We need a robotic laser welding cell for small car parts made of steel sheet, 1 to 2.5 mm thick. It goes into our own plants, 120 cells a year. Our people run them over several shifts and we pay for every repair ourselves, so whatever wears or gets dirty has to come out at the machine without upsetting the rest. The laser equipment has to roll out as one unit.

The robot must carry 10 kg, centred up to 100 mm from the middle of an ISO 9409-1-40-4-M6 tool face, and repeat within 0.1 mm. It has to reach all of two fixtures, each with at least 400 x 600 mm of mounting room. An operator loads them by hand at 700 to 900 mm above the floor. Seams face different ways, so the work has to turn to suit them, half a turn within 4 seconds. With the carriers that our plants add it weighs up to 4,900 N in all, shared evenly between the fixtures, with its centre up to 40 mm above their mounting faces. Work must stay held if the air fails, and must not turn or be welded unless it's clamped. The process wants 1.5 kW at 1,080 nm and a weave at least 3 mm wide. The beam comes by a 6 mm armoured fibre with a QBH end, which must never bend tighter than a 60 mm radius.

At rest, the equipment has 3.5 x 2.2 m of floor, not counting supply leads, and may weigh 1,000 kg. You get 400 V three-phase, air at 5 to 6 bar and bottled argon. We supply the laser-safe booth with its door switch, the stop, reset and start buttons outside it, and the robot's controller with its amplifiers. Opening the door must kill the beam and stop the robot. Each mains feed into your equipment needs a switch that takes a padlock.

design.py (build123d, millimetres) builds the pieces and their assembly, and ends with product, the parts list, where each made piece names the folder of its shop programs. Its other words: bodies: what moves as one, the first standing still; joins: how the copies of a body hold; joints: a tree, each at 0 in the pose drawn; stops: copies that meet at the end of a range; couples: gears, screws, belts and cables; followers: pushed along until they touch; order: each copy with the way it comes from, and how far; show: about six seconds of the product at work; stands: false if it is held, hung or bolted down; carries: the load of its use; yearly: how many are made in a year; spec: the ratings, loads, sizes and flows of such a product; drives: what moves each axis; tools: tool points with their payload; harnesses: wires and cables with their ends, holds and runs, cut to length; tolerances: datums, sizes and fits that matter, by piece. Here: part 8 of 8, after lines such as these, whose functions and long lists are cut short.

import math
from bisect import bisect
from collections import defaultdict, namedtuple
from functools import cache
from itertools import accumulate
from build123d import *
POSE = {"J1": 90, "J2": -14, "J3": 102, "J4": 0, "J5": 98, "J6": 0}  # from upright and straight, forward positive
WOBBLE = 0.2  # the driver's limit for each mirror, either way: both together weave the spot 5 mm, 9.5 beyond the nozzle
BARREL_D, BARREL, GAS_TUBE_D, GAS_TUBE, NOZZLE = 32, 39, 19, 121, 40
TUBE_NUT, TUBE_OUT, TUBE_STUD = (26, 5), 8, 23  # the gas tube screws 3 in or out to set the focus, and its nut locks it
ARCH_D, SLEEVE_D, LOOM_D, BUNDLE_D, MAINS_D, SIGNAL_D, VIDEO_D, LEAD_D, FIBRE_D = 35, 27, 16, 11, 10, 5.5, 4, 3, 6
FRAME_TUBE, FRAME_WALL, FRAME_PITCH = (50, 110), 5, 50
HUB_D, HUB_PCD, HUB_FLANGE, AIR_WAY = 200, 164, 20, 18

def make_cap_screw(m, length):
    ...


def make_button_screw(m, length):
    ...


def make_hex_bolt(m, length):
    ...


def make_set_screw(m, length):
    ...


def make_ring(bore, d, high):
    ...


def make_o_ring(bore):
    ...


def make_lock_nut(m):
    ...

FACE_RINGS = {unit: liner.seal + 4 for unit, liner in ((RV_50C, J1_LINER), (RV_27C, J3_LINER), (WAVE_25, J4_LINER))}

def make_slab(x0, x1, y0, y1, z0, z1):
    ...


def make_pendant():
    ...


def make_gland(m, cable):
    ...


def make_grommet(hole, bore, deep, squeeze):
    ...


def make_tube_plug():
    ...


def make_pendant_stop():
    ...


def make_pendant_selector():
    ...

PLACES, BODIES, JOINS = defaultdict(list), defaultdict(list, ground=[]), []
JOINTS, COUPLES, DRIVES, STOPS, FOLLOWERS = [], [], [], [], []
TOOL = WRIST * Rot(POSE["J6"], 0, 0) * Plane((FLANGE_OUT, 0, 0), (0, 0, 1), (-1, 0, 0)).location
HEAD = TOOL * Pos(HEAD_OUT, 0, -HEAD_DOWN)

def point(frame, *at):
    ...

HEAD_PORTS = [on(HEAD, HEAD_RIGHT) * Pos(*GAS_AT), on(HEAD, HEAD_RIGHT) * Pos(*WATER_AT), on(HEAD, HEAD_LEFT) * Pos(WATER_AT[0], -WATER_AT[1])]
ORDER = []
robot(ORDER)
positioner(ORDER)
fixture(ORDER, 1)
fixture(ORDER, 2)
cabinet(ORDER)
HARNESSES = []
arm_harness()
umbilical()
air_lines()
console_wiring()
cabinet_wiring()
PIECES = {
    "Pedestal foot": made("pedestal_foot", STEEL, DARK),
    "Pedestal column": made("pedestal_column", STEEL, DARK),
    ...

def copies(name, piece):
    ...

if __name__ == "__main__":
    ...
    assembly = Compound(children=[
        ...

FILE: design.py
        *copies("Signal gland nut", make_ring(12, 18, 6)),  # Signal gland nut
        *copies("Hose grommet", make_grommet(AIR_WAY, BUNDLE_D, FRAME_WALL, 0.3)),  # Hose grommet
        *copies("Tube plug", make_tube_plug()),  # Tube plug
        *copies("Mains gland", make_gland(20, MAINS_D)),  # Mains gland
        *copies("Mains gland nut", make_ring(20, 28, 6)),  # Mains gland nut
        *copies("Gland", make_gland(40, SLEEVE_D)),  # Gland
        *copies("Gland nut", make_ring(40, 52, 6)),  # Gland nut
        *copies("Pendant", make_pendant()),  # Pendant
        *copies("Pendant glass", make_slab(-64.5, 64.5, -158.5, -63.5, 29, 30)),  # Pendant glass
        *copies("Pendant stop", make_pendant_stop()),  # Pendant stop
        *copies("Pendant selector", make_pendant_selector()),  # Pendant selector
        *copies("Button screw M4x6", make_button_screw(4, 6)),  # Button screw M4x6
        *copies("Button screw M4x8", make_button_screw(4, 8)),  # Button screw M4x8
        *copies("Button screw M4x25", make_button_screw(4, 25)),  # Button screw M4x25
        *copies("Button screw M5x8", make_button_screw(5, 8)),  # Button screw M5x8
        *copies("Button screw M5x10", make_button_screw(5, 10)),  # Button screw M5x10
        *copies("Button screw M5x40", make_button_screw(5, 40)),  # Button screw M5x40
        *copies("Button screw M6x10", make_button_screw(6, 10)),  # Button screw M6x10
        *copies("Button screw M6x12", make_button_screw(6, 12)),  # Button screw M6x12
        *copies("Button screw M6x14", make_button_screw(6, 14)),  # Button screw M6x14
        *copies("Cap screw M3x6", make_cap_screw(3, 6)),  # Cap screw M3x6
        *copies("Cap screw M3x8", make_cap_screw(3, 8)),  # Cap screw M3x8
        *copies("Cap screw M3x10", make_cap_screw(3, 10)),  # Cap screw M3x10
        *copies("Cap screw M3x12", make_cap_screw(3, 12)),  # Cap screw M3x12
        *copies("Cap screw M3x20", make_cap_screw(3, 20)),  # Cap screw M3x20
        *copies("Cap screw M3x25", make_cap_screw(3, 25)),  # Cap screw M3x25
        *copies("Cap screw M4x10", make_cap_screw(4, 10)),  # Cap screw M4x10
        *copies("Cap screw M4x12", make_cap_screw(4, 12)),  # Cap screw M4x12
        *copies("Cap screw M4x16", make_cap_screw(4, 16)),  # Cap screw M4x16
        *copies("Cap screw M4x20", make_cap_screw(4, 20)),  # Cap screw M4x20
        *copies("Cap screw M4x30", make_cap_screw(4, 30)),  # Cap screw M4x30
        *copies("Cap screw M5x12", make_cap_screw(5, 12)),  # Cap screw M5x12
        *copies("Cap screw M5x16", make_cap_screw(5, 16)),  # Cap screw M5x16
        *copies("Cap screw M5x20", make_cap_screw(5, 20)),  # Cap screw M5x20
        *copies("Cap screw M5x25", make_cap_screw(5, 25)),  # Cap screw M5x25
        *copies("Cap screw M5x45", make_cap_screw(5, 45)),  # Cap screw M5x45
        *copies("Cap screw M5x50", make_cap_screw(5, 50)),  # Cap screw M5x50
        *copies("Cap screw M6x12", make_cap_screw(6, 12)),  # Cap screw M6x12
        *copies("Cap screw M6x20", make_cap_screw(6, 20)),  # Cap screw M6x20
        *copies("Cap screw M6x30", make_cap_screw(6, 30)),  # Cap screw M6x30
        *copies("Cap screw M8x20", make_cap_screw(8, 20)),  # Cap screw M8x20
        *copies("Cap screw M8x25", make_cap_screw(8, 25)),  # Cap screw M8x25
        *copies("Cap screw M8x30", make_cap_screw(8, 30)),  # Cap screw M8x30
        *copies("Cap screw M8x35", make_cap_screw(8, 35)),  # Cap screw M8x35
        *copies("Cap screw M10x30", make_cap_screw(10, 30)),  # Cap screw M10x30
        *copies("Cap screw M10x35", make_cap_screw(10, 35)),  # Cap screw M10x35
        *copies("Cap screw M12x25", make_cap_screw(12, 25)),  # Cap screw M12x25
        *copies("Cap screw M12x40", make_cap_screw(12, 40)),  # Cap screw M12x40
        *copies("Hex bolt M8x10", make_hex_bolt(8, 10)),  # Hex bolt M8x10
        *copies("Hex bolt M12x35", make_hex_bolt(12, 35)),  # Hex bolt M12x35
        *copies("Hex bolt M16x40", make_hex_bolt(16, 40)),  # Hex bolt M16x40
        *copies("Hex bolt M16x50", make_hex_bolt(16, 50)),  # Hex bolt M16x50
        *copies("Lock nut M4", make_lock_nut(4)),  # Lock nut M4
        *copies("Lock nut M5", make_lock_nut(5)),  # Lock nut M5
        *copies("Lock nut M12", make_lock_nut(12)),  # Lock nut M12
        *copies("O-ring 147", make_o_ring(147)),  # O-ring 147
        *copies("O-ring 155", make_o_ring(155)),  # O-ring 155
        *copies("O-ring 179", make_o_ring(179)),  # O-ring 179
        *copies("O-ring 44", make_o_ring(44)),  # O-ring 44
        *copies("O-ring 51", make_o_ring(51)),  # O-ring 51
        *copies("O-ring 66", make_o_ring(66)),  # O-ring 66
        *copies("O-ring 87", make_o_ring(87)),  # O-ring 87
        *copies("Set screw M4x4", make_set_screw(4, 4)),  # Set screw M4x4
        *copies("Set screw M4x8", make_set_screw(4, 8)),  # Set screw M4x8
        *copies("Set screw M8x8", make_set_screw(8, 8)),  # Set screw M8x8
    ])

STROKES = {joint["name"]: joint["range"][1] for joint in JOINTS if joint["type"] == "slide"}
# The taught program: J1 to J6 and the positioner from the home pose, seconds, and whether the laser is on.
TAUGHT = [((-14.6, 42.2, -11.9, -13.5, -38.7, -7.9, 0), 0.9, False), ((-14.6, 46.2, -9.7, -14.5, -44.7, -6.1, 0), 0.3, False),
          ((-16.7, 37.3, 4.1, -15.5, -49.8, -6.6, 0), 0.6, True), ((-19.5, 28.4, 16.5, -16.3, -53.8, -8, 0), 0.6, True),
          ((-14, 14, 18, -5, -48, -9, -5), 0.4, False), ((5.6, 23.4, 38.9, 49.4, -84.8, -43.3, -20), 0.6, False),
          ((4.6, 27.2, 27.2, 32.6, -78.4, -26.6, -20), 0.6, True), ((3.9, 32.1, 14.9, 24.6, -71.7, -18.6, -20), 0.6, True),
          ((4.1, 22.8, 16, 19.2, -64, -12.2, -20), 0.3, False), ((0,) * 7, 0.9, False)]


def clamping(shut):
    return {"move": {**dict.fromkeys(("valve 1", "valve 2"), 15 if shut else -15), **{name: stroke * shut for name, stroke in STROKES.items()}}, "seconds": 0.3}


SHOW = [clamping(True),
        *[{"move": {**dict(zip((*POSE, "positioner"), angles)), **dict.fromkeys(("mirror x", "mirror y"), (-1) ** k * WOBBLE * welds), **dict.fromkeys(("fan 1", "fan 2"), 360 * k)},
           "seconds": seconds, "steady": welds} for k, (angles, seconds, welds) in enumerate(TAUGHT, 1)],
        clamping(False)]

product = {
    "name": "Robotic laser welding cell",
    "yearly": 120,
    "pieces": PIECES,
    "bodies": dict(BODIES),
    "joins": JOINS,
    # J1 to J6 have the bare arm's ranges. In the cell its controller keeps arm and head clear of each other and of the positioner,
    # and the conduit's twist, from J4 and J6 together, within 215 degrees each way
    "joints": JOINTS,
    "stops": STOPS,
    "followers": FOLLOWERS,
    "couples": COUPLES,
    "drives": DRIVES,
    "tools": [{"on": "Tool flange-1", "at": point(TOOL), "payload_kg": 10}],
    "carries": [{"on": ["Fixture plate-1", "Fixture plate-2"], "newtons": 4900}],
    # Bed, pedestal and cabinet each stand by their own weight: at full reach with 10 kg the arm leans with 600 N m, and its 650 foot holds 900.
    "stands": True,
    "tolerances": {"together": [["Head body", "Head back plate"], ["Head bracket", "Head back plate"]]},
    "harnesses": HARNESSES,
    "order": ORDER,
    "show": SHOW,
    "spec": {"grams": 840000, "volts": 400,
             "flows": [{"of": "argon", "bar": 1, "in": point(HEAD_PORTS[0], 0, 0, 13), "out": point(HEAD, 0, 0, 2 - BARREL - TUBE_OUT - GAS_TUBE - NOZZLE), "bore": 2},
                       {"of": "water", "bar": 4, "in": point(HEAD_PORTS[1], 0, 0, 13), "out": point(HEAD_PORTS[2], 0, 0, 13), "bore": 2}]},
}
